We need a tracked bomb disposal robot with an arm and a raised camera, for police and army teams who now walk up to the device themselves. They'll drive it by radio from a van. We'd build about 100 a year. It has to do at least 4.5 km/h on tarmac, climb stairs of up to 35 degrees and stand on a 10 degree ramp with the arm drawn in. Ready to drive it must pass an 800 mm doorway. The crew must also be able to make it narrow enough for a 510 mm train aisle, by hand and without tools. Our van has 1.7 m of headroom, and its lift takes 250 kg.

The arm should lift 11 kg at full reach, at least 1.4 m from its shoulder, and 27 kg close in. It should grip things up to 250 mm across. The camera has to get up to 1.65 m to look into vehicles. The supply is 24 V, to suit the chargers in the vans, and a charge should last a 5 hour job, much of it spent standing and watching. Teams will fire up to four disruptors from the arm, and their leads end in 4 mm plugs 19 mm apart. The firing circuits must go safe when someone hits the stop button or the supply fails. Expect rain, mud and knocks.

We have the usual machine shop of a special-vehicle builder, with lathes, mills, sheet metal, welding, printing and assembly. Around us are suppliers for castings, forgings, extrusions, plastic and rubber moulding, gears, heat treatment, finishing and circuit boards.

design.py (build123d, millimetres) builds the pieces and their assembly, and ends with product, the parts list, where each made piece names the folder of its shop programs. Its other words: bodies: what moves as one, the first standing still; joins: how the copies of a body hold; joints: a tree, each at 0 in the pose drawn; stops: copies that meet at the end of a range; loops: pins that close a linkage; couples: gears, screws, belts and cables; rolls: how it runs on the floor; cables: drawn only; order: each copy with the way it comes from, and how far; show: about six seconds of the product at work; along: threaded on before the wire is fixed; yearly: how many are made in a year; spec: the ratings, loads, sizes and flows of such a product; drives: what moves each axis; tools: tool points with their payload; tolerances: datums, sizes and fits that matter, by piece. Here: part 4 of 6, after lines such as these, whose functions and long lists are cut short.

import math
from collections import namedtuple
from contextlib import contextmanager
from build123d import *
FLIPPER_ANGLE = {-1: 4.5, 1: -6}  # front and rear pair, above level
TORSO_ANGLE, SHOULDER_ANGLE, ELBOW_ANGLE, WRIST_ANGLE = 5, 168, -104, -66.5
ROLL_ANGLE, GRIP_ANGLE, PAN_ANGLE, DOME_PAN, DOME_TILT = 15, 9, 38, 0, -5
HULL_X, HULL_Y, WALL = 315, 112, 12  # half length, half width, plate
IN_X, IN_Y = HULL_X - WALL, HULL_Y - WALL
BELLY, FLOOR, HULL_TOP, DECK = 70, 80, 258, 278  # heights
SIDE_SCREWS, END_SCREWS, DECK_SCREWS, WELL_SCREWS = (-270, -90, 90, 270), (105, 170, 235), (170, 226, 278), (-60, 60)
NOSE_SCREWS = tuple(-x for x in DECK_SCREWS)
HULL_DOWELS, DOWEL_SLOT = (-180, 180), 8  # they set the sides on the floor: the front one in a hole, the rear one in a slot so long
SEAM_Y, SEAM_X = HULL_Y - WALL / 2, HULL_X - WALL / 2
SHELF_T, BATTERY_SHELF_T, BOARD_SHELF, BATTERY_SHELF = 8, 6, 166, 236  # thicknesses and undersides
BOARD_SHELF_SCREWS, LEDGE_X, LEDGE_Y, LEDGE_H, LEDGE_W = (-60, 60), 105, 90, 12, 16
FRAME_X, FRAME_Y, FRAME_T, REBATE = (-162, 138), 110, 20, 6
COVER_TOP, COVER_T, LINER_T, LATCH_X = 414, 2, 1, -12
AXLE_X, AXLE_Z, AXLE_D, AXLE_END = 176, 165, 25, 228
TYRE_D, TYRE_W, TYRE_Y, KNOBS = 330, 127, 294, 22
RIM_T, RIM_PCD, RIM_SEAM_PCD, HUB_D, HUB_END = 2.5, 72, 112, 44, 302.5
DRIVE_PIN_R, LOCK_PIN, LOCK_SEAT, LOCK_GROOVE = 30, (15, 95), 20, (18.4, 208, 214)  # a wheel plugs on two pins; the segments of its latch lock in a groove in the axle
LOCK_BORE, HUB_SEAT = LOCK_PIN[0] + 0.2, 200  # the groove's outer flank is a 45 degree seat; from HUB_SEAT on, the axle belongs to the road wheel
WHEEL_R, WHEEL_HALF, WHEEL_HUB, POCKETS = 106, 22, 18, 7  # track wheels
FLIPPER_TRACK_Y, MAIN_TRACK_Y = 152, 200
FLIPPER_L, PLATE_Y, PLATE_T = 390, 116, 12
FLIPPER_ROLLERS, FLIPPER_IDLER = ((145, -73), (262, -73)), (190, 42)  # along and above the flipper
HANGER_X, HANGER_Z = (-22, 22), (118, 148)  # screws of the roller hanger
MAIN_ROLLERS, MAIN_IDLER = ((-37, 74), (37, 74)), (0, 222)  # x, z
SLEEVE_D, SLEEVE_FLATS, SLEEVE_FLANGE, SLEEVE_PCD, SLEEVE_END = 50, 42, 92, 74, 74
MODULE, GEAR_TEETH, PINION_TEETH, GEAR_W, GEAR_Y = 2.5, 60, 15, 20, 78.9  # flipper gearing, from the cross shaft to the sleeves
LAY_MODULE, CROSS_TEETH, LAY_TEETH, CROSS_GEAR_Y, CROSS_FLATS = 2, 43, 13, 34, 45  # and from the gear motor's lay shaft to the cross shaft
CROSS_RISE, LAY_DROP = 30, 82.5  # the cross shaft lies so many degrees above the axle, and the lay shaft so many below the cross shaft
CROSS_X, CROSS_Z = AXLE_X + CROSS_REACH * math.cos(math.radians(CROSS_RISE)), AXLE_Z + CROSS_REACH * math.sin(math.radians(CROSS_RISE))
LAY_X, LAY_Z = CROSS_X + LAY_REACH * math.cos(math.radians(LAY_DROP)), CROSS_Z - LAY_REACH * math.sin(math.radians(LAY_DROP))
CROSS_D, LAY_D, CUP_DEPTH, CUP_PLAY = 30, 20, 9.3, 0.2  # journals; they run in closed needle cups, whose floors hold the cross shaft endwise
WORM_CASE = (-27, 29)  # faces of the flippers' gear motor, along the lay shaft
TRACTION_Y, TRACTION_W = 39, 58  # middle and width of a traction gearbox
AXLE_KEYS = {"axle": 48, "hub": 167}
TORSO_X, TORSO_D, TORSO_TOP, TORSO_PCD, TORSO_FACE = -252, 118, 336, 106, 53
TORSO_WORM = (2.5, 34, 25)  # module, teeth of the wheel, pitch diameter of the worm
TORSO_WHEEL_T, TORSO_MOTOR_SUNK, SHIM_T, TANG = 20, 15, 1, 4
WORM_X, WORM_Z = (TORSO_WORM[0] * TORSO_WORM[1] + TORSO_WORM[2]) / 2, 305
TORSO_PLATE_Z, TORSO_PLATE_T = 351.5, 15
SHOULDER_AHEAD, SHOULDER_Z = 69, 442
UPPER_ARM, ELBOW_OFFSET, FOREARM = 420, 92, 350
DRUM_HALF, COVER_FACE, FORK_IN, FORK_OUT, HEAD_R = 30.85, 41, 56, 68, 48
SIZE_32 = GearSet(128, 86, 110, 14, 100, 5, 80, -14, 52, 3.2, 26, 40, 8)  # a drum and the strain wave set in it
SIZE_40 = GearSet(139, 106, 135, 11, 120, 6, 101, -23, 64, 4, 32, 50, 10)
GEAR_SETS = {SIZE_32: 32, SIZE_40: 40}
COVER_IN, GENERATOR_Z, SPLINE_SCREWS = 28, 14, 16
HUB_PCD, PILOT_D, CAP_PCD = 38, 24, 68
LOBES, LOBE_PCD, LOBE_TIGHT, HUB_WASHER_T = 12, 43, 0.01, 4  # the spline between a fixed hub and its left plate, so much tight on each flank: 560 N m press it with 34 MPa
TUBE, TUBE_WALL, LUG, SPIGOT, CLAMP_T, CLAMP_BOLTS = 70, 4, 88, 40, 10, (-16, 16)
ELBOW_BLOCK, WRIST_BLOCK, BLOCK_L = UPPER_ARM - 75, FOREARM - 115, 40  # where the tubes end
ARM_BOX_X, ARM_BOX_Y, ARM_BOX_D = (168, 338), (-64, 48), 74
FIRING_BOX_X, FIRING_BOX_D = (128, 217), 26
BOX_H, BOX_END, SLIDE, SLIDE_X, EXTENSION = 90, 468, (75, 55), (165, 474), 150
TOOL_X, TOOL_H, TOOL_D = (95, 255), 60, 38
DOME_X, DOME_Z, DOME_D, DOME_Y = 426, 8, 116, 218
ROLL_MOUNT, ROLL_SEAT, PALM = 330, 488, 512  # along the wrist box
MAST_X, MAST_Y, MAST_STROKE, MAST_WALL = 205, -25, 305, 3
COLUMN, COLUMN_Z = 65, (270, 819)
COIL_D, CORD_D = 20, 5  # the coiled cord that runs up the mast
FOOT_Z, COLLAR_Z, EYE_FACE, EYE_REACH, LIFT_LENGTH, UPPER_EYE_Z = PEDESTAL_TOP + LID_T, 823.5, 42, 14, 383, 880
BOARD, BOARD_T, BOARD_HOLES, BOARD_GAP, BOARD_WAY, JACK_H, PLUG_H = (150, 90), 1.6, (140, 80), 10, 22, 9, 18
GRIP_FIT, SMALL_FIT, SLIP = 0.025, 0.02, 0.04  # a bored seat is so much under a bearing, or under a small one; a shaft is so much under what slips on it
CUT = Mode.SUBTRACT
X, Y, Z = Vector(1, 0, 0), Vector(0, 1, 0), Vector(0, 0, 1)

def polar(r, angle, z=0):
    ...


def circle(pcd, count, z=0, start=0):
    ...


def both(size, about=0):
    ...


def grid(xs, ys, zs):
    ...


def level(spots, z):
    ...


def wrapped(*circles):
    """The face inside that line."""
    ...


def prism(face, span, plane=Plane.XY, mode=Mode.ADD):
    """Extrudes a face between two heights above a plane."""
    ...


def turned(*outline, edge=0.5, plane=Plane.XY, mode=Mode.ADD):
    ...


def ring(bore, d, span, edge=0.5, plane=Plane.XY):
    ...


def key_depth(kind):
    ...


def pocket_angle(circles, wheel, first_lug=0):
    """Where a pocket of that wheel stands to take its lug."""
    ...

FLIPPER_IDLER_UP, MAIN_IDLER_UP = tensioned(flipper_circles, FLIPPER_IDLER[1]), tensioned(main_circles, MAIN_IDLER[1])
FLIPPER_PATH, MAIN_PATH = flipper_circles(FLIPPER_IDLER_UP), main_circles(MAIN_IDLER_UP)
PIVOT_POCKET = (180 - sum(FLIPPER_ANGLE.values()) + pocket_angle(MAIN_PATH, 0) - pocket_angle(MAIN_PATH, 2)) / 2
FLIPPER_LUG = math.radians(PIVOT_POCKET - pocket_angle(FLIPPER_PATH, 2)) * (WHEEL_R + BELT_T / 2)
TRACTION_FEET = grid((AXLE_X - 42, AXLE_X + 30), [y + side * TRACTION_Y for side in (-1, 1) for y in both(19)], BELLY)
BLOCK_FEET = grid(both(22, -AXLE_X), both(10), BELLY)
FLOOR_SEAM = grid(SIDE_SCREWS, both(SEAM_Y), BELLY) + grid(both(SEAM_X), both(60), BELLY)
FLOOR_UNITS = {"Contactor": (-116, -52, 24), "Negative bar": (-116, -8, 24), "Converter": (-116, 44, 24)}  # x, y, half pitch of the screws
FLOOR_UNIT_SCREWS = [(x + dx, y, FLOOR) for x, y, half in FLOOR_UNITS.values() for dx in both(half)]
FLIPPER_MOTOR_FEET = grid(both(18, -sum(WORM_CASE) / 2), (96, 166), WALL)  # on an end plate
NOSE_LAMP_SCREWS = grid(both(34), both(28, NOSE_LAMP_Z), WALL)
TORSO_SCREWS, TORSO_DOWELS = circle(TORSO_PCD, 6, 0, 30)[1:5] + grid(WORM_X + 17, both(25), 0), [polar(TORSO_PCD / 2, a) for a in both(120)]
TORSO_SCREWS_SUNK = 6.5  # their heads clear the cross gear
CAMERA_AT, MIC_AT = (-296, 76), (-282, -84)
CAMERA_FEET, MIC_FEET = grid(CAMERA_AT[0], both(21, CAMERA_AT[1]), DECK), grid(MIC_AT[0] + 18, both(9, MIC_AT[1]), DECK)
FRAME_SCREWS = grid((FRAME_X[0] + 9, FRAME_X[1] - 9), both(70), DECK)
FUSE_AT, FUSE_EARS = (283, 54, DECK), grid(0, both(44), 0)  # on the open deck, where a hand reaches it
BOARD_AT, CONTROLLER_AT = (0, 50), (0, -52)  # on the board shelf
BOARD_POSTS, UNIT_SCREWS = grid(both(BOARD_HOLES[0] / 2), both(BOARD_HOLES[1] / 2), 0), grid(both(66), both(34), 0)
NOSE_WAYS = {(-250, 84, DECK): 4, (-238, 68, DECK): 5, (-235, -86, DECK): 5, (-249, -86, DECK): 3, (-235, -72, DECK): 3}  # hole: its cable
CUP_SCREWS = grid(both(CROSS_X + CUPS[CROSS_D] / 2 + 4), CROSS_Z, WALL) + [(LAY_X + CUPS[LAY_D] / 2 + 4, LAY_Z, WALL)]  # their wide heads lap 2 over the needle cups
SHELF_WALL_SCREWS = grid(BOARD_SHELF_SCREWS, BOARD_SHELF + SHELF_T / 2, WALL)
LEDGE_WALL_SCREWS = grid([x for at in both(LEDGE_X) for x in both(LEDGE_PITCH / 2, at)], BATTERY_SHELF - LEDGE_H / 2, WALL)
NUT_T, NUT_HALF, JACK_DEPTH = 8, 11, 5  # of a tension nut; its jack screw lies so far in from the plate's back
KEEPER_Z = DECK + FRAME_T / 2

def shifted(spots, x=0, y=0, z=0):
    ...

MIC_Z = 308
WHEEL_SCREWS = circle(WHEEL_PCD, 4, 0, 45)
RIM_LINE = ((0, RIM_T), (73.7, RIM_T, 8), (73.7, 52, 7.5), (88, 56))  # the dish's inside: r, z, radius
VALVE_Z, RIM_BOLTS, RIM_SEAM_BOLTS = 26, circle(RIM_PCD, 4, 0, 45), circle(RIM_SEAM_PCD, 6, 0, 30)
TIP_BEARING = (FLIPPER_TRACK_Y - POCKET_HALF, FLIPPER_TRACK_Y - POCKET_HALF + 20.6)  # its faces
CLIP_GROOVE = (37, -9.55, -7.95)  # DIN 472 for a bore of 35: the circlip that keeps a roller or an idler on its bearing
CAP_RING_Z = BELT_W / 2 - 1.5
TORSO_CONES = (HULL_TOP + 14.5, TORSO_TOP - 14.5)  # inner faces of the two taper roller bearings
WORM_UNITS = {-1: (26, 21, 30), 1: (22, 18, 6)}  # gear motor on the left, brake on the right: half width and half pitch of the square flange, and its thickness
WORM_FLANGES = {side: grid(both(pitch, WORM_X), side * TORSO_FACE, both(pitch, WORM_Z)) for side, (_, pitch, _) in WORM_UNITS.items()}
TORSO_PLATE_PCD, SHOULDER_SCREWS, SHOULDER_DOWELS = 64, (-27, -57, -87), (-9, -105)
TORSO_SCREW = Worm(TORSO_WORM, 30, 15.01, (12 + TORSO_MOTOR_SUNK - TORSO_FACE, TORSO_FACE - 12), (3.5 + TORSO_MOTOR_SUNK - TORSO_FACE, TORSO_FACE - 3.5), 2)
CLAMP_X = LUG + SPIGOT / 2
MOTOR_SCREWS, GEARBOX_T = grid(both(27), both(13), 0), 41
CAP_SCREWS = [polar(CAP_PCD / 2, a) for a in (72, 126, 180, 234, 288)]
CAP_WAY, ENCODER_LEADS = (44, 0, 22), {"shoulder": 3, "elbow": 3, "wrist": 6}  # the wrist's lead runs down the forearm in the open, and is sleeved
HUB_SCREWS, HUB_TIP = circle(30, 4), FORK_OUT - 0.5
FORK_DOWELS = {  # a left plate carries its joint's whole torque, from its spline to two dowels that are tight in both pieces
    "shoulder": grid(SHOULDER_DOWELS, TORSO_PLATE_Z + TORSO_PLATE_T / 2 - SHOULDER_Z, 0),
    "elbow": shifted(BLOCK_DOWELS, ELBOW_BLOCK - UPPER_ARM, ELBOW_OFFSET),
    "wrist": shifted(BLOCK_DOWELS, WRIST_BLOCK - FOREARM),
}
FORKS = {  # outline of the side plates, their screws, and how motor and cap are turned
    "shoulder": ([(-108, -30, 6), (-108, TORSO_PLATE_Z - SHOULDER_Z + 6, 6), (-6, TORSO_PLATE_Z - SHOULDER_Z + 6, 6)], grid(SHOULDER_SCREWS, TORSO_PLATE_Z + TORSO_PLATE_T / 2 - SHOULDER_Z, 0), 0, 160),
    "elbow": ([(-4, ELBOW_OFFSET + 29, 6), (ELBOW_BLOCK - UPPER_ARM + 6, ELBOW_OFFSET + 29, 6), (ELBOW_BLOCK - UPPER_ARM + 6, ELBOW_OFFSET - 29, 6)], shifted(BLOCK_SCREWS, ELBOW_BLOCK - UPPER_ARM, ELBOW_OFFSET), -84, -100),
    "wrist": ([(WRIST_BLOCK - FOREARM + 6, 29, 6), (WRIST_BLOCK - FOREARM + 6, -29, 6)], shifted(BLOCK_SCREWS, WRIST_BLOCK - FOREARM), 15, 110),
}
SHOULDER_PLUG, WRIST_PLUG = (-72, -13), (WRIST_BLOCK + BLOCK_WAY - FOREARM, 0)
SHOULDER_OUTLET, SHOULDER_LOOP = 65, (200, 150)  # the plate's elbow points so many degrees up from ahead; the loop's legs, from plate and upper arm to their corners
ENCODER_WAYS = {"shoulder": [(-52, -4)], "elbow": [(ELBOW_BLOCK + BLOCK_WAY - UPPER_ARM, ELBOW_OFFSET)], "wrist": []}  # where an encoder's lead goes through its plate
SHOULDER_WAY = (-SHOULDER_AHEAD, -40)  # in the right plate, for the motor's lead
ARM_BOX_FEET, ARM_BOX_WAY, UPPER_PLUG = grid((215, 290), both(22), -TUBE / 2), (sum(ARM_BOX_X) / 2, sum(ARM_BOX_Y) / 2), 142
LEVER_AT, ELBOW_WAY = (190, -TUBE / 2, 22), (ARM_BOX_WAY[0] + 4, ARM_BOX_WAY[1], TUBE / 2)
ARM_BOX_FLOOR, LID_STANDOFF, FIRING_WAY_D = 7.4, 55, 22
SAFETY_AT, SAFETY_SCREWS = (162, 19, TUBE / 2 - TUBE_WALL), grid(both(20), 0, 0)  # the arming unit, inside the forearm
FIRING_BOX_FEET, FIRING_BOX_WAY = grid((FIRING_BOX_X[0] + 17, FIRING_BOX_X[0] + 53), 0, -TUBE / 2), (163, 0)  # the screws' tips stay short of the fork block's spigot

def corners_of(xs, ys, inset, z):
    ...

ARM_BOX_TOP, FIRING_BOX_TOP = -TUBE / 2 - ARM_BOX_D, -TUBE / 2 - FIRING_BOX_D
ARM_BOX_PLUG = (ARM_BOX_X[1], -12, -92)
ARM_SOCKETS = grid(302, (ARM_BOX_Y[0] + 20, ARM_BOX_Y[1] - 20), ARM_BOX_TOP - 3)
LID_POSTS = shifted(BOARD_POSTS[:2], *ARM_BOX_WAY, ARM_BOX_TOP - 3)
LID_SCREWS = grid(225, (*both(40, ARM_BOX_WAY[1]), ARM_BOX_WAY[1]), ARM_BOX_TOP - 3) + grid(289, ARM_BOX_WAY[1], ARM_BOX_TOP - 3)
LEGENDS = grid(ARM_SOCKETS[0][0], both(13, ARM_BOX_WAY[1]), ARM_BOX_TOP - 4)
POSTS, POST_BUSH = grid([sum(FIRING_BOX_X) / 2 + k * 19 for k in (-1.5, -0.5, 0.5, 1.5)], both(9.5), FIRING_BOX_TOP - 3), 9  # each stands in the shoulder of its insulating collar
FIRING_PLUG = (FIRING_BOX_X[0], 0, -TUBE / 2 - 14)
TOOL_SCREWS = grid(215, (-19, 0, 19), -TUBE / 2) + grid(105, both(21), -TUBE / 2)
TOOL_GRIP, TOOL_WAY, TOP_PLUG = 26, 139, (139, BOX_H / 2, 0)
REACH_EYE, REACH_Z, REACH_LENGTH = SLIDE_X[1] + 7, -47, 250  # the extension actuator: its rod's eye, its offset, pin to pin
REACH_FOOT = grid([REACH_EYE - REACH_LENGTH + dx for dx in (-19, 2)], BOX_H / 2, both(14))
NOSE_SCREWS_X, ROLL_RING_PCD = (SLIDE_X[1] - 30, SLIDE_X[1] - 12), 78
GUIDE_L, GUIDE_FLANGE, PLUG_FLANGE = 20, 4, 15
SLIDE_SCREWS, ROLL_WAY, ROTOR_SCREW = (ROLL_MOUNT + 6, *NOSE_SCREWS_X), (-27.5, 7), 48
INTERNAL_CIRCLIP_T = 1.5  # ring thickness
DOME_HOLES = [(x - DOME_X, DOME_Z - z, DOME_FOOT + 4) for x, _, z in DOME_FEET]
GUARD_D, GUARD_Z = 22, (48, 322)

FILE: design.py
def make_guard_tube():  # strapped to the lower actuator, whose barrel it shields
    with BuildPart() as pipe:
        ring(GUARD_D - 3, GUARD_D, (0, GUARD_Z[1] - GUARD_Z[0]), 0)
    return pipe.part


def make_tube_cap():
    with BuildPart() as cap:
        turned((0, -10), (GUARD_D - 2.8, -10), (GUARD_D - 2.8, 0), (GUARD_D, 0), (GUARD_D, 3), (0, 3))
    return cap.part


def make_cable_tie():
    with BuildPart() as tie:
        prism(wrapped((0, 0, 12.7), (22.5, 0, 12.2)), (0, 7))
        prism(wrapped((0, 0, 11.5), (22.5, 0, 11)), (0, 7), mode=CUT)
    return tie.part


# ---------------------------------------------------------------- where each copy sits, in the order of assembly

PLACES, BODIES, JOINS, STEPS, JOINTS, COUPLES, DRIVES, STOPS = {}, {"hull": []}, [], [[]], [], [], [], []
WORLD, FLIP = Location(), Rot(180, 0, 0)


def frame(origin=(0, 0, 0), z=Z, x=None):
    return Plane(origin, x_dir=x, z_dir=z).location


def toward(place, way):
    """A direction of a frame, as seen from the floor."""
    return [round(v, 6) for v in (place * Pos(way)).position - place.position]


def point(place, spot=(0, 0, 0)):
    return [round(v, 3) for v in (place * Pos(*spot)).position]


def copy(piece, body, place):
    PLACES.setdefault(piece, []).append(place)
    BODIES.setdefault(body, []).append(f"{piece}-{len(PLACES[piece])}")
    return BODIES[body][-1]


def step(names, way=None, travel=60, **more):
    STEPS[-1].append({"put": names, **({"from": way, "travel": travel} if way else {}), **more})


def put(piece, body, place, way=Z, travel=60, **joins):
    """One copy, coming from a direction of its own frame; joins are given as press=other."""
    name = copy(piece, body, place)
    step([name], toward(place, way) if STEPS[-1] else None, travel)
    JOINS.extend([name, other, kind] for kind, other in joins.items())
    return name


def put_each(piece, body, place, spots, way, travel=30, **joins):
    names = [copy(piece, body, place * frame(p, way)) for p in spots]
    step(names, toward(place, way), travel)
    JOINS.extend([name, other, kind] for name in names for kind, other in joins.items())
    return names


def fasten(screw, body, place, spots, way, above=0):
    """Screws whose heads bear at spots, or so far above them. Each gets medium thread locker."""
    return put_each(screw, body, place, [Vector(p) + way * above for p in spots], way, float(screw.split("x")[-1]) + 4)


def put_grommet(hole, cable_d, body, place, wall):
    return put(f"Grommet {hole}x{cable_d}", body, place, Z, 14, press=wall)


def put_unit(parts, way, travel=60):
    """The parts of a bought unit, as (piece, body, place), in one step."""
    names = [copy(*part) for part in parts]
    step(names, toward(parts[0][2], way) if STEPS[-1] else None, travel)
    return names


def put_bearing(code, inner, outer, place, way, travel=30, shaft=None, housing=None):
    names = put_unit([(f"Bearing {code} inner", inner, place), (f"Bearing {code} outer", outer, place)], way, travel)
    JOINS.extend([name, other, "press"] for name, other in zip(names, (shaft, housing)) if other)
    return names


def put_key(kind, body, place, d, z, shaft):
    return put(f"{kind.title()} key", body, place * Pos(d / 2 - key_depth(kind), 0, z), X, 6, press=shaft)


def put_circlip(d, body, place, z, shaft, way=1):
    return put(f"Circlip {d}", body, place * frame((0, 0, z), Z * way, X), Z, 100 if way > 0 else 70, snap=shaft)


@contextmanager
def aside(name, place, way, travel):
    """What is put inside is built on the bench, and then goes in as one."""
    STEPS.append([])
    yield
    steps = STEPS.pop()
    STEPS[-1].append({"group": name, "steps": steps})
    step(["@" + name], toward(place, way) if len(STEPS[-1]) > 1 else None, travel)


def joint(name, on, place, span=None, axis=Z, kind="hinge"):
    """A joint, and the body of the same name that it moves."""
    JOINTS.append({"name": name, "type": kind, "on": on, "moves": name, "at": point(place), "axis": toward(place, axis), **({"range": list(span)} if span else {})})


def couple(follows, drive, between, **how):
    COUPLES.append({"follows": follows, "drive": drive, "between": list(between), **how})


def drive(name, by, rated, peak, speed, brake=True):
    DRIVES.append({"joint": name, "by": list(by), "rated": rated, "peak": peak, "speed": speed, "brake": brake})


ENDS, SIDES = {-1: "front", 1: "rear"}, {-1: "left", 1: "right"}


def on_axis(x, z, side, angle=0):
    """A frame on a crosswise axis: Z outboard, and X at an angle above +x."""
    return frame((x, 0, z), Y * side, (math.cos(math.radians(angle)), 0, math.sin(math.radians(angle))))


def outward(end, angle):
    return angle if end > 0 else 180 - angle


def flipper_frame(end, side):
    return on_axis(end * AXLE_X, AXLE_Z, side, outward(end, FLIPPER_ANGLE[end]))


def axle_frame(end, side):
    return on_axis(end * AXLE_X, AXLE_Z, side, outward(end, FLIPPER_ANGLE[end] + PIVOT_POCKET))


def side_frame(side):
    return frame((0, side * IN_Y, 0), Y * side, X * -side)


def end_frame(end):
    return frame((end * IN_X, 0, 0), X * end, Y * end)


def spin_axis(place):
    return frame(place.position, Y)


def meshed(line, angle, count, pinion):
    """The angle of a pinion that lies along a line from its gear, which has a tooth at that angle: a gap faces a tooth."""
    return line + 180 + ((line - angle) * count / 360 - 0.5) * 360 / pinion


FOUND = {}  # copies that couples and drives name later


def lay_flipper_drive(end):
    flippers, cross, lay, plate = f"{ENDS[end]} flippers", f"{ENDS[end]} cross shaft", f"{ENDS[end]} lay shaft", end_frame(end)
    angle = meshed(outward(end, CROSS_RISE), outward(end, FLIPPER_ANGLE[end]), GEAR_TEETH, PINION_TEETH)
    cross_axis = on_axis(end * CROSS_X, CROSS_Z, -end, angle)
    lay_axis = on_axis(end * LAY_X, LAY_Z, -end, meshed(outward(end, -LAY_DROP), angle, CROSS_TEETH, LAY_TEETH))
    with aside(f"{ENDS[end]} flipper drive", plate, Z, 120):
        pinion = put("Lay shaft", lay, lay_axis)
        put_key("lay", lay, lay_axis, LAY_D, sum(WORM_CASE) / 2, pinion)
        motor = put_unit([("Flipper motor", "hull", plate), ("Flipper motor output", lay, lay_axis * Pos(0, 0, sum(WORM_CASE) / 2))], X, 70)
        put_circlip(LAY_D, lay, lay_axis, WORM_CASE[0], pinion, -1)
        put(f"{ENDS[end].title()} plate", "hull", plate)
        with aside(cross, plate, Y, 60):
            FOUND["pinion", end] = put("Cross shaft", cross, cross_axis)
            gear = put("Cross gear", cross, cross_axis * Pos(0, 0, CROSS_GEAR_Y), Z, 80)
            put_circlip(50, cross, cross_axis, CROSS_GEAR_Y + GEAR_W, FOUND["pinion", end])
    joint(flippers, "hull", frame((end * AXLE_X, 0, AXLE_Z), Y * -end), (-60 - FLIPPER_ANGLE[end], (85 if end < 0 else 55) - FLIPPER_ANGLE[end]))
    joint(cross, "hull", cross_axis)
    joint(lay, "hull", lay_axis)
    couple(lay, cross, (pinion, gear), ratio=-CROSS_TEETH / LAY_TEETH)
    drive(flippers, motor, 700, 800, 6.5)  # 60 N m x 43 / 13 x 60 / 15 x 0.96 = 762; the peak takes 63 N m


def lay_pivot(end, side):
    """Sleeve, axle and gear of one corner."""
    flipper, axle_body = f"{ENDS[end]} flippers", f"{SIDES[side]} {ENDS[end]} axle"
    swing, spin = flipper_frame(end, side), axle_frame(end, side)
    with aside(f"{axle_body} pivot", swing, Z, 140):
        sleeve = put("Pivot sleeve", flipper, swing)
        put_each("Dowel 8x14", flipper, swing, circle(SLEEVE_PCD, 6, PLATE_Y - 0.7), Z, 12, press=sleeve)
        put("Needle bearing", flipper, swing * Pos(0, 0, SLEEVE_END), -Z, 20, press=sleeve)
        put("Needle bearing", flipper, swing * Pos(0, 0, PLATE_Y - 10), Z, 20, press=sleeve)
        put("Thrust washer", axle_body, spin * Pos(0, 0, PLATE_Y + 6.1))
        axle = put("Axle", axle_body, spin, Z, 120)
        put("Thrust washer", axle_body, spin * Pos(0, 0, SLEEVE_END - 1.6), -Z, 70)
        put_circlip(25, axle_body, spin, SLEEVE_END - 1.6, axle, -1)
    FOUND["gear", end, side] = put("Flipper gear", flipper, swing * Pos(0, 0, GEAR_Y), -Z, 100)
    put_circlip(50, flipper, swing, GEAR_Y, sleeve, -1)
    if end > 0:
        put_key("axle", axle_body, spin, AXLE_D, AXLE_KEYS["axle"], axle)
    FOUND["axle", end, side] = axle
    joint(axle_body, "hull", spin_axis(spin))


def lay_roller(name, on, place, piece, stub, bolt, up=None):
    """A roller or an idler; place is the middle of its track. An idler comes down on its track from the side up, with its post."""
    with aside(f"{name} set", place, Z, 90):
        wheel = put(piece, name, place)
        put_bearing("3202", on, name, place * Pos(0, 0, -7.95), -Z, housing=wheel)
        put("Bore circlip", name, place * Pos(0, 0, CLIP_GROOVE[2] - INTERNAL_CIRCLIP_T), -Z, 20, snap=wheel)
        put(stub, on, place, -Z, 35)
    if up:
        STEPS[-1][-1] = {"put": [f"@{name} set"], "path": [toward(place, up * 20), toward(place, Z * 90)]}
    fasten(bolt, on, place, [(0, 0, 7.95)], Z)
    if up:
        with aside(f"{name} cap", place, Z, 12):
            cap = put("Idler cap", name, place)
            o_ring = put("Cap O-ring", name, place * Pos(0, 0, CAP_RING_Z), -Z, 6, press=cap)
        JOINS.append([o_ring, wheel, "press"])  # the squeezed rubber holds the cap
    joint(name, on, spin_axis(place))
    return wheel


def lay_sprockets(body, place, axle):
    """The sprockets of a flipper track and a main track on their hub; returns the two halves with the pockets."""
    inner, outer = place * Pos(0, 0, FLIPPER_TRACK_Y), place * Pos(0, 0, MAIN_TRACK_Y)
    put_key("hub", body, place, AXLE_D, AXLE_KEYS["hub"], axle)
    with aside(f"{body} sprockets", place, Z, 110):
        put("Sprocket hub", body, place)
        put("Track wheel cheek", body, inner, -Z, 45)
        put("Track wheel cheek", body, outer * FLIP, -Z, 45)
        halves = put("Track wheel", body, inner * FLIP, Z, 40), put("Drive sprocket", body, outer, Z, 40)
        fasten("ISO4762 M8x65", body, inner, level(WHEEL_SCREWS, 8.5 - WHEEL_HUB), -Z)
    put_circlip(25, body, place, HUB_SEAT, axle)
    return halves


def put_track(piece, body, place):
    band, belt = copy(f"{piece} band", body, place), copy(piece, body, place)
    STEPS[-1].append({"group": f"{belt} moulded", "steps": [{"put": [band]}, {"put": [belt], "in_place": "poured"}]})
    step([f"@{belt} moulded"], in_place="wound")  # it is slipped over its wheels while its idler is off, which leaves 76 of slack or more, and the lugs need 30
    JOINS.append([belt, band, "overmould"])
    return belt


def put_tension_nut(body, place, jack):
    """place: on the back of the plate, Y toward the edge that the jack screw goes into."""
    put("Tension nut", body, place, -Z, 10)
    fasten(f"ISO4026 M5x{jack}", body, place, [(0, NUT_HALF + jack, JACK_DEPTH)], Y)

def lay_flipper(end, side):
    corner, flipper, hand = f"{SIDES[side]} {ENDS[end]}", f"{ENDS[end]} flippers", -side * end
    swing, spin, axle_body, tip = flipper_frame(end, side), axle_frame(end, side), f"{corner} axle", f"{corner} tip wheel"
    tip_axis = swing * Pos(FLIPPER_L, 0, 0)
    tip_spin = tip_axis * Pos(0, 0, FLIPPER_TRACK_Y) * Rot(0, 0, hand * pocket_angle(FLIPPER_PATH, 0, FLIPPER_LUG))
    with aside(f"{corner} flipper", swing, Z, 230):
        put("Flipper plate A" if hand > 0 else "Flipper plate B", flipper, swing)
        shaft = put("Tip axle", flipper, tip_axis, Z, 15)
        put("Tip cap", flipper, tip_axis, -Z, 15)
        fasten("ISO10642 M8x25", flipper, tip_axis, [(0, 0, PLATE_Y - 0.5)], -Z)
        with aside(f"{corner} tip", swing, Z, 45):
            tip_wheel = put("Tip wheel", tip, tip_spin)
            put_bearing("3205", flipper, tip, tip_axis * Pos(0, 0, TIP_BEARING[0]), -Z, housing=tip_wheel)
            put("Track wheel cheek", tip, tip_spin * FLIP, Z, 15)
            fasten("ISO10642 M8x25", tip, tip_spin, level(WHEEL_SCREWS, -WHEEL_HUB), -Z)
        put_circlip(25, flipper, tip_axis, TIP_BEARING[1], shaft)
        put("Hub cap", tip, tip_spin, Z, 12, press=tip_wheel)
        put_tension_nut(flipper, swing * Pos(FLIPPER_IDLER[0], hand * FLIPPER_IDLER_UP, PLATE_Y) * Rot(0, 0, 90 - 90 * hand), 20)
        rollers = {f"{corner} roller {k + 1}": swing * Pos(x, hand * y, FLIPPER_TRACK_Y) for k, (x, y) in enumerate(FLIPPER_ROLLERS)}
        rollers = {name: lay_roller(name, flipper, place, "Roller", "Flipper post", "DIN6921 M8x45") for name, place in rollers.items()}
    fasten("ISO10642 M6x12", flipper, swing, circle(SLEEVE_PCD, 6, PLATE_Y + PLATE_T, 30), Z)
    sprocket, FOUND["sprocket", end, side] = lay_sprockets(axle_body, spin, FOUND["axle", end, side])
    belt = put_track("Flipper track", flipper, swing * Pos(0, 0, FLIPPER_TRACK_Y) * Rot(90 - 90 * hand, 0, 0))
    idler = swing * Pos(FLIPPER_IDLER[0], hand * FLIPPER_IDLER_UP, FLIPPER_TRACK_Y)
    rollers[f"{corner} idler"] = lay_roller(f"{corner} idler", flipper, idler, "Idler", "Flipper post", "DIN6921 M8x45", Y * hand)
    joint(tip, flipper, spin_axis(tip_axis))
    couple(tip, axle_body, (tip_wheel, sprocket), belt=belt)
    for name, roller in rollers.items():  # the track turns them by friction alone, so they may slip
        couple(name, axle_body, (roller, sprocket), belt=belt, **({"crossed": True} if "idler" in name else {}))


def lay_main_track(side):
    name, wall, rear = SIDES[side], side_frame(side), f"{SIDES[side]} rear axle"
    put("Roller hanger", "hull", wall * Pos(0, 0, WALL))
    fasten("ISO4762 M6x20", "hull", wall, grid(HANGER_X, HANGER_Z, WALL + PLATE_T), Z)
    rollers = {f"{name} main roller {k + 1}": wall * Pos(x, z, MAIN_TRACK_Y - IN_Y) for k, (x, z) in enumerate(MAIN_ROLLERS)}
    rollers = {body: lay_roller(body, "hull", place, "Roller", "Roller post", "DIN6921 M8x95") for body, place in rollers.items()}
    belt = put_track("Main track", "hull", frame((0, side * MAIN_TRACK_Y, 0), -Y, X))
    idler = wall * Pos(MAIN_IDLER[0], MAIN_IDLER_UP, MAIN_TRACK_Y - IN_Y)
    rollers[f"{name} main idler"] = lay_roller(f"{name} main idler", "hull", idler, "Idler", "Idler post", "DIN6921 M8x110", Y)
    sprocket = FOUND["sprocket", 1, side]
    couple(f"{name} front axle", rear, (FOUND["sprocket", -1, side], sprocket), belt=belt)
    for body, roller in rollers.items():  # turned by friction alone
        couple(body, rear, (roller, sprocket), belt=belt, **({"crossed": True} if "idler" in body else {}))


def lay_road_wheel(end, side):
    body, spin = f"{SIDES[side]} {ENDS[end]} axle", axle_frame(end, side)
    middle = spin * Pos(0, 0, TYRE_Y)
    with aside(f"{body} wheel", spin, Z, 160):
        hub = put("Wheel hub", body, spin)
        put_each("Dowel 10x30", body, spin, grid(0, both(DRIVE_PIN_R), MAIN_TRACK_Y + WHEEL_HUB + 20), -Z, 25, press=hub)
        put("Rim half", body, middle * Rot(180, 0, 0), -Z, 80)
        FOUND["tyre", end, side] = put("Tyre", body, on_axis(end * AXLE_X, AXLE_Z, side, -90) * Pos(0, 0, TYRE_Y), Z, 130)
        rim = put("Rim half", body, middle, Z, 80)
        fasten("ISO4017 M8x16", body, middle, level(RIM_BOLTS + RIM_SEAM_BOLTS, RIM_T), Z)
        put_each("Rim nut", body, middle, level(RIM_SEAM_BOLTS, -RIM_T), -Z, 14)
        put("Tyre valve", body, middle * frame((RIM_LINE[1][0], 0, VALVE_Z), -X), Z, 8, press=rim)  # it belongs to the inner tube
        place = frame((end * AXLE_X, side * HUB_END, AXLE_Z), Y * side, X * -side)
        latch, handle = put_unit([("Wheel latch", body, place), ("Latch handle", body, place)], Z, LOCK_PIN[1] + 5)
    JOINS.append([FOUND["tyre", end, side], rim, "press"])  # the air holds the beads on the rim
    JOINS.extend([[latch, handle, "press"], [latch, hub, "press"], [latch, FOUND["axle", end, side], "snap"]])  # the lever is sold with its grip pushed on


def lay_board(body, place, screwed=BOARD_POSTS):
    """A bridge board on standoffs, with room above it for its plugs."""
    put_each(f"Standoff {BOARD_GAP}", body, place, BOARD_POSTS, Z, 10)
    put("Bridge board", body, place * Pos(0, 0, BOARD_GAP), Z, 80)
    fasten("ISO7380 M3x6", body, place, level(screwed, BOARD_GAP + BOARD_T), Z)


def lay_hull():
    put("Floor", "hull", WORLD)
    for side in SIDES:
        body = f"{SIDES[side]} rear axle"
        motor = put_unit([("Traction motor", "hull", Pos(AXLE_X, side * TRACTION_Y, AXLE_Z)), ("Traction output", body, axle_frame(1, side) * Pos(0, 0, TRACTION_Y))], Z, 140)
        drive(body, motor, 70, 160, 530)
    with aside("axle block", WORLD, Z, 40):
        pillow = put("Axle block", "hull", frame((-AXLE_X, 0, AXLE_Z), -Y, X))
        for side in SIDES:
            put_bearing("6005", f"{SIDES[side]} front axle", "hull", axle_frame(-1, side) * Pos(0, 0, 18), Z, housing=pillow)
    for piece, (x, y, _) in FLOOR_UNITS.items():
        put(piece, "hull", Pos(x, y, FLOOR), Z, 90)
    fasten("ISO4762 M4x10", "hull", WORLD, FLOOR_UNIT_SCREWS, Z, 3)
    for end in ENDS:
        lay_flipper_drive(end)
    for side in SIDES:
        wall = side_frame(side)
        with aside(f"{SIDES[side]} side", wall, Z, 130):
            plate = FOUND["side", side] = put("Side plate", "hull", wall)
            put_tension_nut("hull", wall * Pos(MAIN_IDLER[0], MAIN_IDLER_UP), 25)
            for x in both(LEDGE_X):
                put("Ledge", "hull", wall * Pos(x, BATTERY_SHELF), -Z, 10)
            fasten("ISO10642 M4x20", "hull", wall, LEDGE_WALL_SCREWS, Z)
            put(f"Needle cup {LAY_D}", "hull", wall * Pos(LAY_X, LAY_Z), Z, 15, press=plate)
            for end in ENDS:
                put(f"Needle cup {CROSS_D}", "hull", wall * Pos(end * CROSS_X, CROSS_Z), Z, 15, press=plate)  # 6.5 kN at the flippers' full torque, 10.6 kN if one flipper takes it all
                put("Pivot bush", "hull", on_axis(end * AXLE_X, AXLE_Z, side), Z, 20, press=plate)
                lay_pivot(end, side)
            fasten("Cup screw M4x6", "hull", wall, CUP_SCREWS, Z)
    for side in SIDES:
        put_each("Dowel 6x20", "hull", WORLD, grid(HULL_DOWELS, side * SEAM_Y, BELLY + 20), -Z, 25, press=FOUND["side", side])
    fasten("ISO4762 M6x20", "hull", WORLD, FLOOR_SEAM, -Z)
    fasten("ISO4017 M8x20", "hull", WORLD, TRACTION_FEET + BLOCK_FEET, -Z)  # gearboxes and axle block float on their shafts until the hull is shut, and are screwed down where these have put them
    for end in ENDS:
        fasten("ISO4762 M6x25", "hull", end_frame(end), grid(both(SEAM_Y), END_SCREWS, WALL), Z)
        fasten("ISO4017 M8x20", "hull", end_frame(end), FLIPPER_MOTOR_FEET, Z)
        couple(f"{ENDS[end]} cross shaft", f"{ENDS[end]} flippers", (FOUND["pinion", end], FOUND["gear", end, -1]), ratio=-GEAR_TEETH / PINION_TEETH)
    put("Nose lamp", "hull", end_frame(-1))
    fasten("ISO4762 M5x12", "hull", end_frame(-1), NOSE_LAMP_SCREWS, Z, 4)
    low = Pos(0, 0, BOARD_SHELF)
    with aside("board shelf", WORLD, Z, 110):
        shelf = put("Board shelf", "hull", low)
        put("Traction controller", "hull", low * Pos(*CONTROLLER_AT, SHELF_T))
        fasten("ISO4762 M4x10", "hull", low * Pos(*CONTROLLER_AT, SHELF_T), UNIT_SCREWS, Z, 3)
        put("Gap pad", "hull", low * Pos(*BOARD_AT, SHELF_T), Z, 15, glue=shelf)
        lay_board("hull", low * Pos(*BOARD_AT, SHELF_T))
    for side in SIDES:
        fasten("ISO10642 M4x20", "hull", side_frame(side), SHELF_WALL_SCREWS, Z)
    put_grommet(9, CORD_D, "hull", Pos(MAST_X, MAST_Y, COLUMN_Z[0]), put("Deck plate", "hull", WORLD))
    fasten("ISO4762 M6x25", "hull", WORLD, grid(DECK_SCREWS, both(SEAM_Y), DECK - 7), Z)
    fasten("ISO4762 M5x25", "hull", WORLD, grid(WELL_SCREWS, both(SEAM_Y), DECK - 6), Z)
    put("Fuse block", "hull", Pos(*FUSE_AT), Z, 20)
    fasten("ISO4762 M4x12", "hull", Pos(*FUSE_AT), FUSE_EARS, Z, 3)
    put("Battery frame", "hull", WORLD)
    put("Battery rim", "hull", WORLD)
    fasten("ISO10642 M5x50", "hull", WORLD, FRAME_SCREWS, Z, 2 * FRAME_T)
    for side in SIDES:
        put("Keeper", "hull", latch_frame(side), Z, 20)
        fasten("ISO7380 M4x10", "hull", latch_frame(side), grid(both(7), KEEPER_Z, 4), Z)
        for end in ENDS:
            lay_flipper(end, side)
        lay_main_track(side)


def latch_frame(side):
    return frame((LATCH_X, side * (FRAME_Y - 2), 0), Y * side, X * -side)


TORSO_BASE = Pos(TORSO_X, 0, 0)
TORSO = TORSO_BASE * Rot(0, 0, TORSO_ANGLE)
SHOULDER = TORSO * frame((-SHOULDER_AHEAD, 0, SHOULDER_Z), Y, -X)
UPPER = SHOULDER * Rot(0, 0, SHOULDER_ANGLE)
ELBOW = UPPER * Pos(UPPER_ARM, -ELBOW_OFFSET)
FORE = ELBOW * Rot(0, 0, ELBOW_ANGLE)
WRIST = FORE * Pos(FOREARM, 0)
BOX = WRIST * Rot(0, 0, WRIST_ANGLE)
HAND = BOX * Rot(ROLL_ANGLE, 0, 0)
GRIP = HAND * Rot(-90, 0, 0)
ARM_BOARD = UPPER * Pos(*ARM_BOX_WAY, -TUBE / 2 - ARM_BOX_FLOOR) * FLIP


def across(place, x):
    """A frame across a link: X up, Z forward."""
    return place * frame((x, 0, 0), X, Y)


def lay_torso():
    axis = frame((TORSO_X + WORM_X, 0, WORM_Z), Y, -X)
    spin = axis * Rot(0, 0, -TORSO_WORM[1] * TORSO_ANGLE)
    with aside("torso", WORLD, Z, 60):
        housing = put("Torso housing", "hull", TORSO_BASE)
        put_unit([("Taper cone", "torso", TORSO * Pos(0, 0, TORSO_CONES[1])), ("Taper cup", "hull", TORSO_BASE * Pos(0, 0, TORSO_CONES[1]))], Z, 25)
        JOINS.append([BODIES["hull"][-1], housing, "press"])
        put("Seal ring", "torso", TORSO * Pos(0, 0, TORSO_CONES[1]), Z, 10)
        shaft = put("Torso shaft", "torso", TORSO, Z, 110)
        put_key("torso", "torso", TORSO, 40, WORM_Z - 6, shaft)
        wheel = put("Torso wheel", "torso", TORSO * Pos(0, 0, WORM_Z), -Z, 90)
        put("Peel shim", "torso", TORSO * Pos(0, 0, TORSO_CONES[0]), -Z, 40)
        screw = copy("Torso worm", "torso worm", spin)
        step([screw], toward(axis, Z), 110, lead=math.pi * TORSO_WORM[0], at=point(axis))
        put_bearing("7002", "torso worm", "hull", axis * Pos(0, 0, TORSO_SCREW.shoulder[1]), Z, shaft=screw)
        put_bearing("7002", "torso worm", "hull", axis * Pos(0, 0, TORSO_SCREW.shoulder[0] - 9), -Z, 40, shaft=screw)
        put_unit([("Torso brake", "hull", axis * Pos(0, 0, TORSO_FACE) * FLIP), ("Torso brake shaft", "torso worm", spin * Pos(0, 0, TORSO_FACE) * FLIP)], -Z, 20)
        motor = put_unit([("Torso motor", "hull", axis * Pos(0, 0, -TORSO_FACE)), ("Torso motor shaft", "torso worm", spin * Pos(0, 0, TORSO_MOTOR_SUNK - TORSO_FACE))], -Z, 30)
        for side, bolt in ((-1, "ISO4762 M4x40"), (1, "ISO4762 M4x16")):
            fasten(bolt, "hull", TORSO_BASE, WORM_FLANGES[side], Y * side, WORM_UNITS[side][2])
        put_each("Dowel 5x16", "hull", TORSO_BASE, level(TORSO_DOWELS, DECK + 8), -Z, 12, press=housing)
        nose = put("Nose plate", "hull", WORLD, -Z, 50)
        fasten("ISO4762 M6x25", "hull", TORSO_BASE, level(TORSO_SCREWS, HULL_TOP + TORSO_SCREWS_SUNK), -Z)
        put_unit([("Taper cone", "torso", TORSO * Pos(0, 0, TORSO_CONES[0]) * FLIP), ("Taper cup", "hull", TORSO_BASE * Pos(0, 0, TORSO_CONES[0]) * FLIP)], Z, 35)
        JOINS.append([BODIES["hull"][-1], nose, "press"])
        put("Lock nut", "torso", TORSO * Pos(0, 0, TORSO_CONES[0] - 28), -Z, 15)
    fasten("ISO4762 M6x30", "hull", WORLD, grid(NOSE_SCREWS, both(SEAM_Y), DECK), Z)
    for spot, cable_d in NOSE_WAYS.items():
        put_grommet(9, cable_d, "hull", Pos(*spot), nose)
    put("Driving camera", "hull", WORLD)
    fasten("ISO4762 M4x12", "hull", WORLD, CAMERA_FEET, Z, 4)
    put("Microphone bracket", "hull", WORLD)
    fasten("ISO4762 M4x12", "hull", WORLD, MIC_FEET, Z, 3)
    put("Microphone", "hull", frame((*MIC_AT, MIC_Z), -X), Z, 50)
    put("Microphone nut", "hull", frame((MIC_AT[0] + 3, MIC_AT[1], MIC_Z), X), Z, 12)
    FOUND["fork", "torso"] = put("Torso plate", "torso", TORSO)
    put_grommet(25, 14, "torso", TORSO * Pos(0, 0, TORSO_PLATE_Z + 6), shaft)
    fasten("ISO10642 M8x25", "torso", TORSO, circle(TORSO_PLATE_PCD, 6, TORSO_PLATE_Z + TORSO_PLATE_T, 30), Z)
    joint("torso", "hull", TORSO, both(90, -TORSO_ANGLE))
    joint("torso worm", "hull", axis)
    couple("torso worm", "torso", (screw, wheel), ratio=-TORSO_WORM[1])
    drive("torso", motor, 150, 180, 8)  # 9 N m x 34 x 0.53, greased


def lay_joint(name, parent, body, fork, link, tube_, span, rating):
    """A drum between two plates. fork is the joint's frame on the inner link, link the same on the outer one."""
    _, screws, motor_angle, cap_angle = FORKS[name]
    size, housing, lid_piece, hub_piece = (SIZE_40, "Shoulder drum", "Shoulder cover", "Shoulder hub") if name == "shoulder" else (SIZE_32, "Drum", "Drum cover", "Fixed hub")
    rotor, left, motor_place, cap = f"{name} input", fork * FLIP, fork * Rot(0, 0, motor_angle), fork * Rot(0, 0, cap_angle) * FLIP * Pos(0, 0, FORK_OUT)
    cover_screws = circle(size.pcd, SPLINE_SCREWS, COVER_FACE - size.screw - 0.5)
    dowels = put_each("Dowel 8x24", parent, fork, level(FORK_DOWELS[name], 13 - FORK_IN), -Z, 20, press=FOUND["fork", parent])
    plate = put(f"Left {name} plate", parent, fork, -Z, 30)
    JOINS.extend([dowel, plate, "press"] for dowel in dowels)
    fasten("ISO7380 M8x25", parent, fork, level(screws, -FORK_OUT), -Z)
    for way in ENCODER_WAYS[name]:
        put_grommet(7, 3, parent, fork * frame((*way, -FORK_OUT), -Z), plate)
    with aside(f"{name} drum", fork, Z, 140):
        put(housing, body, link)
        with aside(f"{name} left cover", fork, -Z, 70):
            lid = put(lid_piece, body, link * FLIP)
            race, _ = put_bearing("6910", parent, body, link * FLIP * Pos(0, 0, 40), -Z, housing=lid)
            JOINS.append([put(hub_piece, parent, left, -Z, 60, press=race), plate, "press"])
        fasten(f"ISO4762 M{size.screw}x20", body, link * FLIP, cover_screws, Z)
        put(f"Flexspline {GEAR_SETS[size]}", parent, fork, Z, 60)
        fasten(f"ISO4762 M{size.cup_screw}x14", parent, fork, circle(size.cup_pcd, 8, size.cup_z + size.boss_t, 22.5), Z)
        spline = put(f"Circular spline {GEAR_SETS[size]}", body, link, Z, 30)
        generator = put(f"Wave generator {GEAR_SETS[size]}", rotor, fork, Z, 30)
        with aside(f"{name} right cover", fork, Z, 30):
            lid = put(lid_piece, body, link)
            race, _ = put_bearing("6910", parent, body, link * Pos(0, 0, 40), -Z, housing=lid)
            put("Trunnion", parent, motor_place, -Z, 40, press=race)
        fasten(f"ISO4762 M{size.screw}x35", body, link, cover_screws, Z)
        lay_link(body, link, *tube_)
    put("Hub washer", parent, left * Pos(0, 0, FORK_OUT), Z, 15)
    fasten("ISO4762 M5x16", parent, left, level(HUB_SCREWS, FORK_OUT), Z, HUB_WASHER_T)
    put(f"Right {name} plate", parent, fork, Z, 30)
    fasten("ISO7380 M8x25" if name == "shoulder" else "ISO10642 M8x25", parent, fork, level(screws, FORK_OUT), Z)
    fasten("ISO10642 M6x20", parent, motor_place, circle(HUB_PCD, 4, FORK_OUT, 45), Z)
    with aside(f"{name} motor", fork, Z, 70):
        motor = put_unit([(f"{name.title()} motor", parent, motor_place * Pos(0, 0, FORK_OUT)), (f"{name.title()} motor shaft", rotor, fork)], Z)
        put_key("joint", rotor, fork, 14, GENERATOR_Z + 10, motor[1])
    fasten("ISO4762 M5x50", parent, motor_place, level(MOTOR_SCREWS, FORK_OUT + GEARBOX_T), Z)
    stem = put("Sensor rod", rotor, left, Z, 110)
    put("Magnet", rotor, left * Pos(0, 0, 83), Z, 6, glue=stem)
    with aside(f"{name} cap", cap, Z, 30):
        put_grommet(9, ENCODER_LEADS[name], parent, cap * frame(CAP_WAY, X), put("Sensor cap", parent, cap))
        put("Joint encoder", parent, cap, -Z, 35)
        fasten("ISO4762 M3x6", parent, cap, grid(0, both(12), 25), -Z)
    fasten("ISO4762 M4x16", parent, cap, level(CAP_SCREWS, 8), Z)
    JOINTS.append({"name": name, "type": "hinge", "on": parent, "moves": body, "at": point(fork), "axis": toward(fork, Z), "range": list(span)})
    joint(rotor, parent, fork)
    couple(rotor, name, (generator, spline), ratio=161, unit=True)
    drive(name, motor, *rating)


def clamp(body, link, x, face, inside=False):
    """A clamp plate and two bolts on the top and the underside of a tube."""
    for side in (-1, 1):
        if not inside:
            put("Clamp plate", body, link * frame((x, side * face, 0), Y * side, X), Z, 15)
        fasten("ISO4017 M10x30", body, link, grid(x, side * face, CLAMP_BOLTS), Y * side, 0 if inside else CLAMP_T)


def lay_link(body, link, piece, end=None):
    """A tube on a drum's spigot. The wrist box is deeper than the spigot, so its clamp plates lie inside; the others end in a fork block."""
    for side in () if end else (-1, 1):
        put("Clamp plate", body, link * frame((CLAMP_X, side * DRUM_HALF, 0), Y * side, X), Z, 15)
    put(piece, body, link, X, 60)
    clamp(body, link, CLAMP_X, TUBE / 2 if end else BOX_H / 2, not end)
    if piece == "Forearm tube":
        put("Arming unit", body, link * Pos(*SAFETY_AT) * FLIP, X, 110)
        fasten("ISO7380 M3x8", body, link * Pos(*SAFETY_AT), SAFETY_SCREWS, Z, TUBE_WALL)
    if end:
        FOUND["fork", body] = put("Fork block", body, link * Pos(end, 0), X, 50)
        clamp(body, link, end - SPIGOT / 2, TUBE / 2)


def plug(body, place, spot, way, outlet=None):
    """A connector in a wall; returns its body and a frame whose Z leads out along its cable."""
    at = place * frame(spot, way, outlet)
    put("Elbow plug" if outlet else "Straight plug", body, at, Z, 6)
    return body, at * (frame((28, 0, 12), X) if outlet else Pos(0, 0, 26))


PLUGS = {}

def lay_arm():
    lay_joint("shoulder", "torso", "upper arm", SHOULDER, UPPER, ("Upper arm tube", ELBOW_BLOCK), (-30 - SHOULDER_ANGLE, 170 - SHOULDER_ANGLE), (500, 580, 12))
    PLUGS["torso"] = plug("torso", SHOULDER, (*SHOULDER_PLUG, -FORK_OUT), -Z, polar(1, SHOULDER_OUTLET))
    put_grommet(11, 7, "torso", SHOULDER * Pos(*SHOULDER_WAY, FORK_OUT), "Right shoulder plate-1")
    body = "upper arm"
    put("Clamping lever", body, UPPER * frame(LEVER_AT, -Y, -X), Z, 12)
    PLUGS["upper arm"] = plug(body, UPPER, (UPPER_PLUG, 0, -TUBE / 2), -Z, -Y)
    put_grommet(11, 7, body, UPPER * Pos(*ELBOW_WAY), "Upper arm tube-1")
    box = put("Arm box", body, UPPER, -Z, 40)
    fasten("ISO7380 M4x12", body, UPPER, ARM_BOX_FEET, -Z, ARM_BOX_FLOOR)
    put(f"Cable bush {BOARD_WAY}x11", body, ARM_BOARD, Z, 70, press=box)
    lay_board(body, ARM_BOARD, BOARD_POSTS[2:])
    put_each(f"Standoff {LID_STANDOFF}", body, ARM_BOARD, level(BOARD_POSTS[:2], BOARD_GAP + BOARD_T), Z, 10)
    lid = put("Arm box lid", body, UPPER, -Z, 10)
    fasten("ISO7380 M3x8", body, UPPER, LID_POSTS, -Z)
    fasten("ISO7380 M4x10", body, UPPER, corners_of(ARM_BOX_X, ARM_BOX_Y, 5, ARM_BOX_TOP - 3), -Z)
    put("Rating plate", body, UPPER * Pos(246, sum(ARM_BOX_Y) / 2, ARM_BOX_TOP - 4), -Z, 10, glue=lid)
    for spot in LEGENDS:
        put("Legend plate", body, UPPER * Pos(*spot), -Z, 10, glue=lid)
    fasten("ISO7380 M3x5", body, UPPER, LID_SCREWS, -Z)
    for spot in ARM_SOCKETS:
        put("Tool socket", body, UPPER * Pos(*spot) * FLIP, Z, 10)
        fasten("ISO7380 M3x6", body, UPPER * Pos(*spot), grid(both(26), 0, -2), -Z)
    lay_joint("elbow", body, "forearm", ELBOW, FORE, ("Forearm tube", WRIST_BLOCK), (-172 - ELBOW_ANGLE, 48 - ELBOW_ANGLE), (281, 450, 12))
    PLUGS["arm box"] = plug(body, UPPER, ARM_BOX_PLUG, X)
    body = "forearm"
    put_grommet(9, 5, body, FORE * Pos(*FIRING_BOX_WAY, TUBE / 2), "Forearm tube-1")
    box = put("Firing box", body, FORE, -Z, 40)
    fasten("ISO7380 M4x8", body, FORE, shifted(FIRING_BOX_FEET, z=-3), -Z)
    put_grommet(9, ENCODER_LEADS["wrist"], body, FORE * frame((FIRING_BOX_WAY[0], 33, FIRING_PLUG[2]), Y), box)
    put(f"Cable bush {FIRING_WAY_D}x7", body, FORE * Pos(*FIRING_BOX_WAY, -TUBE / 2 - 3) * FLIP, Z, 34, press=box)
    with aside("firing posts", FORE, -Z, 15):
        put("Firing box lid", body, FORE)
        put_each("Red post", body, FORE, POSTS[::2], -Z, 16)
        put_each("Black post", body, FORE, POSTS[1::2], -Z, 16)
        put_each("Post washer", body, FORE, level(POSTS, FIRING_BOX_TOP), Z, 12)
        put_each("Post nut", body, FORE, level(POSTS, FIRING_BOX_TOP + 2), Z, 12)
    fasten("ISO7380 M3x8", body, FORE, corners_of(FIRING_BOX_X, both(33), 4.5, FIRING_BOX_TOP - 3), -Z)
    PLUGS["forearm"] = plug(body, FORE, FIRING_PLUG, -X, -Z)
    lay_joint("wrist", body, "wrist box", WRIST, BOX, ("Wrist box",), both(110, -WRIST_ANGLE), (200, 300, 12))
    PLUGS["wrist plate"] = plug(body, WRIST, (*WRIST_PLUG, -FORK_OUT), -Z)


def lay_wrist():
    body, slide = "wrist box", "extension"
    put("Cable bush 14x4", body, BOX * frame((TOOL_WAY, 0, -TUBE / 2), -Z), Z, 8, press="Wrist box-1")
    put("Tool mount", body, BOX, -Z, 30)
    fasten("ISO4762 M4x30", body, BOX, shifted(TOOL_SCREWS, z=-TOOL_GRIP), -Z)
    PLUGS["wrist box"] = plug(body, BOX, (TOOL_X[0], 0, -TUBE / 2 - TOOL_D / 2), -X, -Z)
    PLUGS["box top"] = plug(body, BOX, TOP_PLUG, Y)
    PLUGS["line"] = body, BOX * frame((134, 112, 0), polar(1, 20))
    put("Line plug", *PLUGS["line"], Z, 20)
    mount, nose, spin = across(BOX, ROLL_MOUNT), across(BOX, SLIDE_X[1]), across(HAND, 0)
    with aside("slide", BOX, X, 340):
        put("Slide tube", slide, BOX)
        with aside("roll drive", BOX, X, 290):
            put_grommet(ROLL_WAY[1], 3, slide, mount * Pos(ROLL_WAY[0], 0, 12), put("Roll mount", slide, mount))
            roll = put_unit([("Roll motor", slide, mount), ("Roll motor shaft", "hand", across(HAND, ROLL_MOUNT))], -Z, 30)
            fasten("ISO10642 M4x16", slide, mount, circle(35, 4, 12, 45), Z)
            put_unit([("Slip ring", slide, mount), ("Slip ring rotor", "hand", mount)], Z, 30)
            fasten("ISO4762 M3x8", slide, mount, [(27, 0, 15)], Z)
        with aside("roll spindle", BOX, X, 160):
            spindle = put("Roll spindle", "hand", spin)
            put("Roll ring", slide, across(BOX, ROLL_SEAT + 10), -Z, 170)
            put_bearing("RB4510", "hand", slide, across(BOX, ROLL_SEAT), -Z, 170)
            put_circlip(45, "hand", spin, ROLL_SEAT, spindle, -1)
            put("Wrist nose", slide, nose, -Z, 170)
            fasten("ISO10642 M3x10", slide, nose, circle(ROLL_RING_PCD, 6, ROLL_SEAT + 15 - SLIDE_X[1]), Z)
        fasten("ISO4026 M3x4", "hand", mount, [(0, -14 + SLIP / 2, ROTOR_SCREW)], -Y)
        for side in (-1, 1):
            fasten("ISO10642 M4x10", slide, BOX, grid(SLIDE_SCREWS, side * SLIDE[0] / 2, both(16)), Y * side)
        put("Box guide", body, across(BOX, BOX_END), -Z, 330)
        put("Slide guide", slide, across(BOX, SLIDE_X[0]), -Z, 30)
        for side in (-1, 1):
            fasten("ISO7380 M4x6", slide, BOX, [(SLIDE_X[0] + GUIDE_L / 2, side * SLIDE[0] / 2, 0)], Y * side)
    fasten("ISO7380 M4x6", body, BOX, grid(BOX_END - GUIDE_L / 2, -BOX_H / 2, both(18)), -Y)
    put("Actuator foot", body, BOX, Y, 15)
    fasten("ISO4762 M4x12", body, BOX, REACH_FOOT, Y, 8)
    actuator = across(BOX * Pos(0, BOX_H / 2 + 8 + EYE_REACH, REACH_Z), REACH_EYE - REACH_LENGTH)
    lay_actuator("Wrist", body, slide, actuator, REACH_LENGTH, EXTENSION, Z)
    joint("hand", slide, across(BOX, ROLL_SEAT))
    drive("hand", roll, 25, 30, 48)
    lay_gripper()
    base = BOX * frame((DOME_X, 0, DOME_Z), Y, X)
    yoke = base * Rot(0, 0, DOME_PAN)
    ball = yoke * Pos(0, 0, DOME_Y) * Rot(0, -DOME_TILT, 0)
    dome = put_unit([("Dome base", body, base), ("Dome yoke", "dome pan", yoke), ("Dome ball", "dome tilt", ball), ("Dome window", "dome tilt", ball * frame((DOME_D / 2 - 10, 0, -10), X))], Z, 40)
    fasten("ISO7380 M4x8", body, base, DOME_HOLES, Z)
    joint("dome pan", body, base, both(170, -DOME_PAN))
    joint("dome tilt", "dome pan", ball, (-40 - DOME_TILT, 90 - DOME_TILT), -Y)
    drive("dome pan", dome[:2], 1, 2, 60, brake=False)
    drive("dome tilt", dome[1:3], 0.5, 1, 60, brake=False)


def lay_actuator(kind, on, moves, place, length, stroke, way):
    """An actuator and the slide that it works; way is Z if its rod is on the body that moves."""
    case_body, rod_body = (on, moves) if way == Z else (moves, on)
    parts = put_unit([(f"{kind} actuator", case_body, place), (f"{kind} actuator rod", rod_body, place)], X, 30)
    fasten("ISO4762 M6x25", case_body, place, [(4, 0, 0)], X)
    fasten("ISO4762 M6x25", rod_body, place, [(4, 0, length)], X)
    joint(moves, on, place, (0, stroke), way, "slide")
    STOPS.extend({"joint": moves, "at": at, "between": parts} for at in (0, stroke))
    drive(moves, parts, 450, 800, 20)
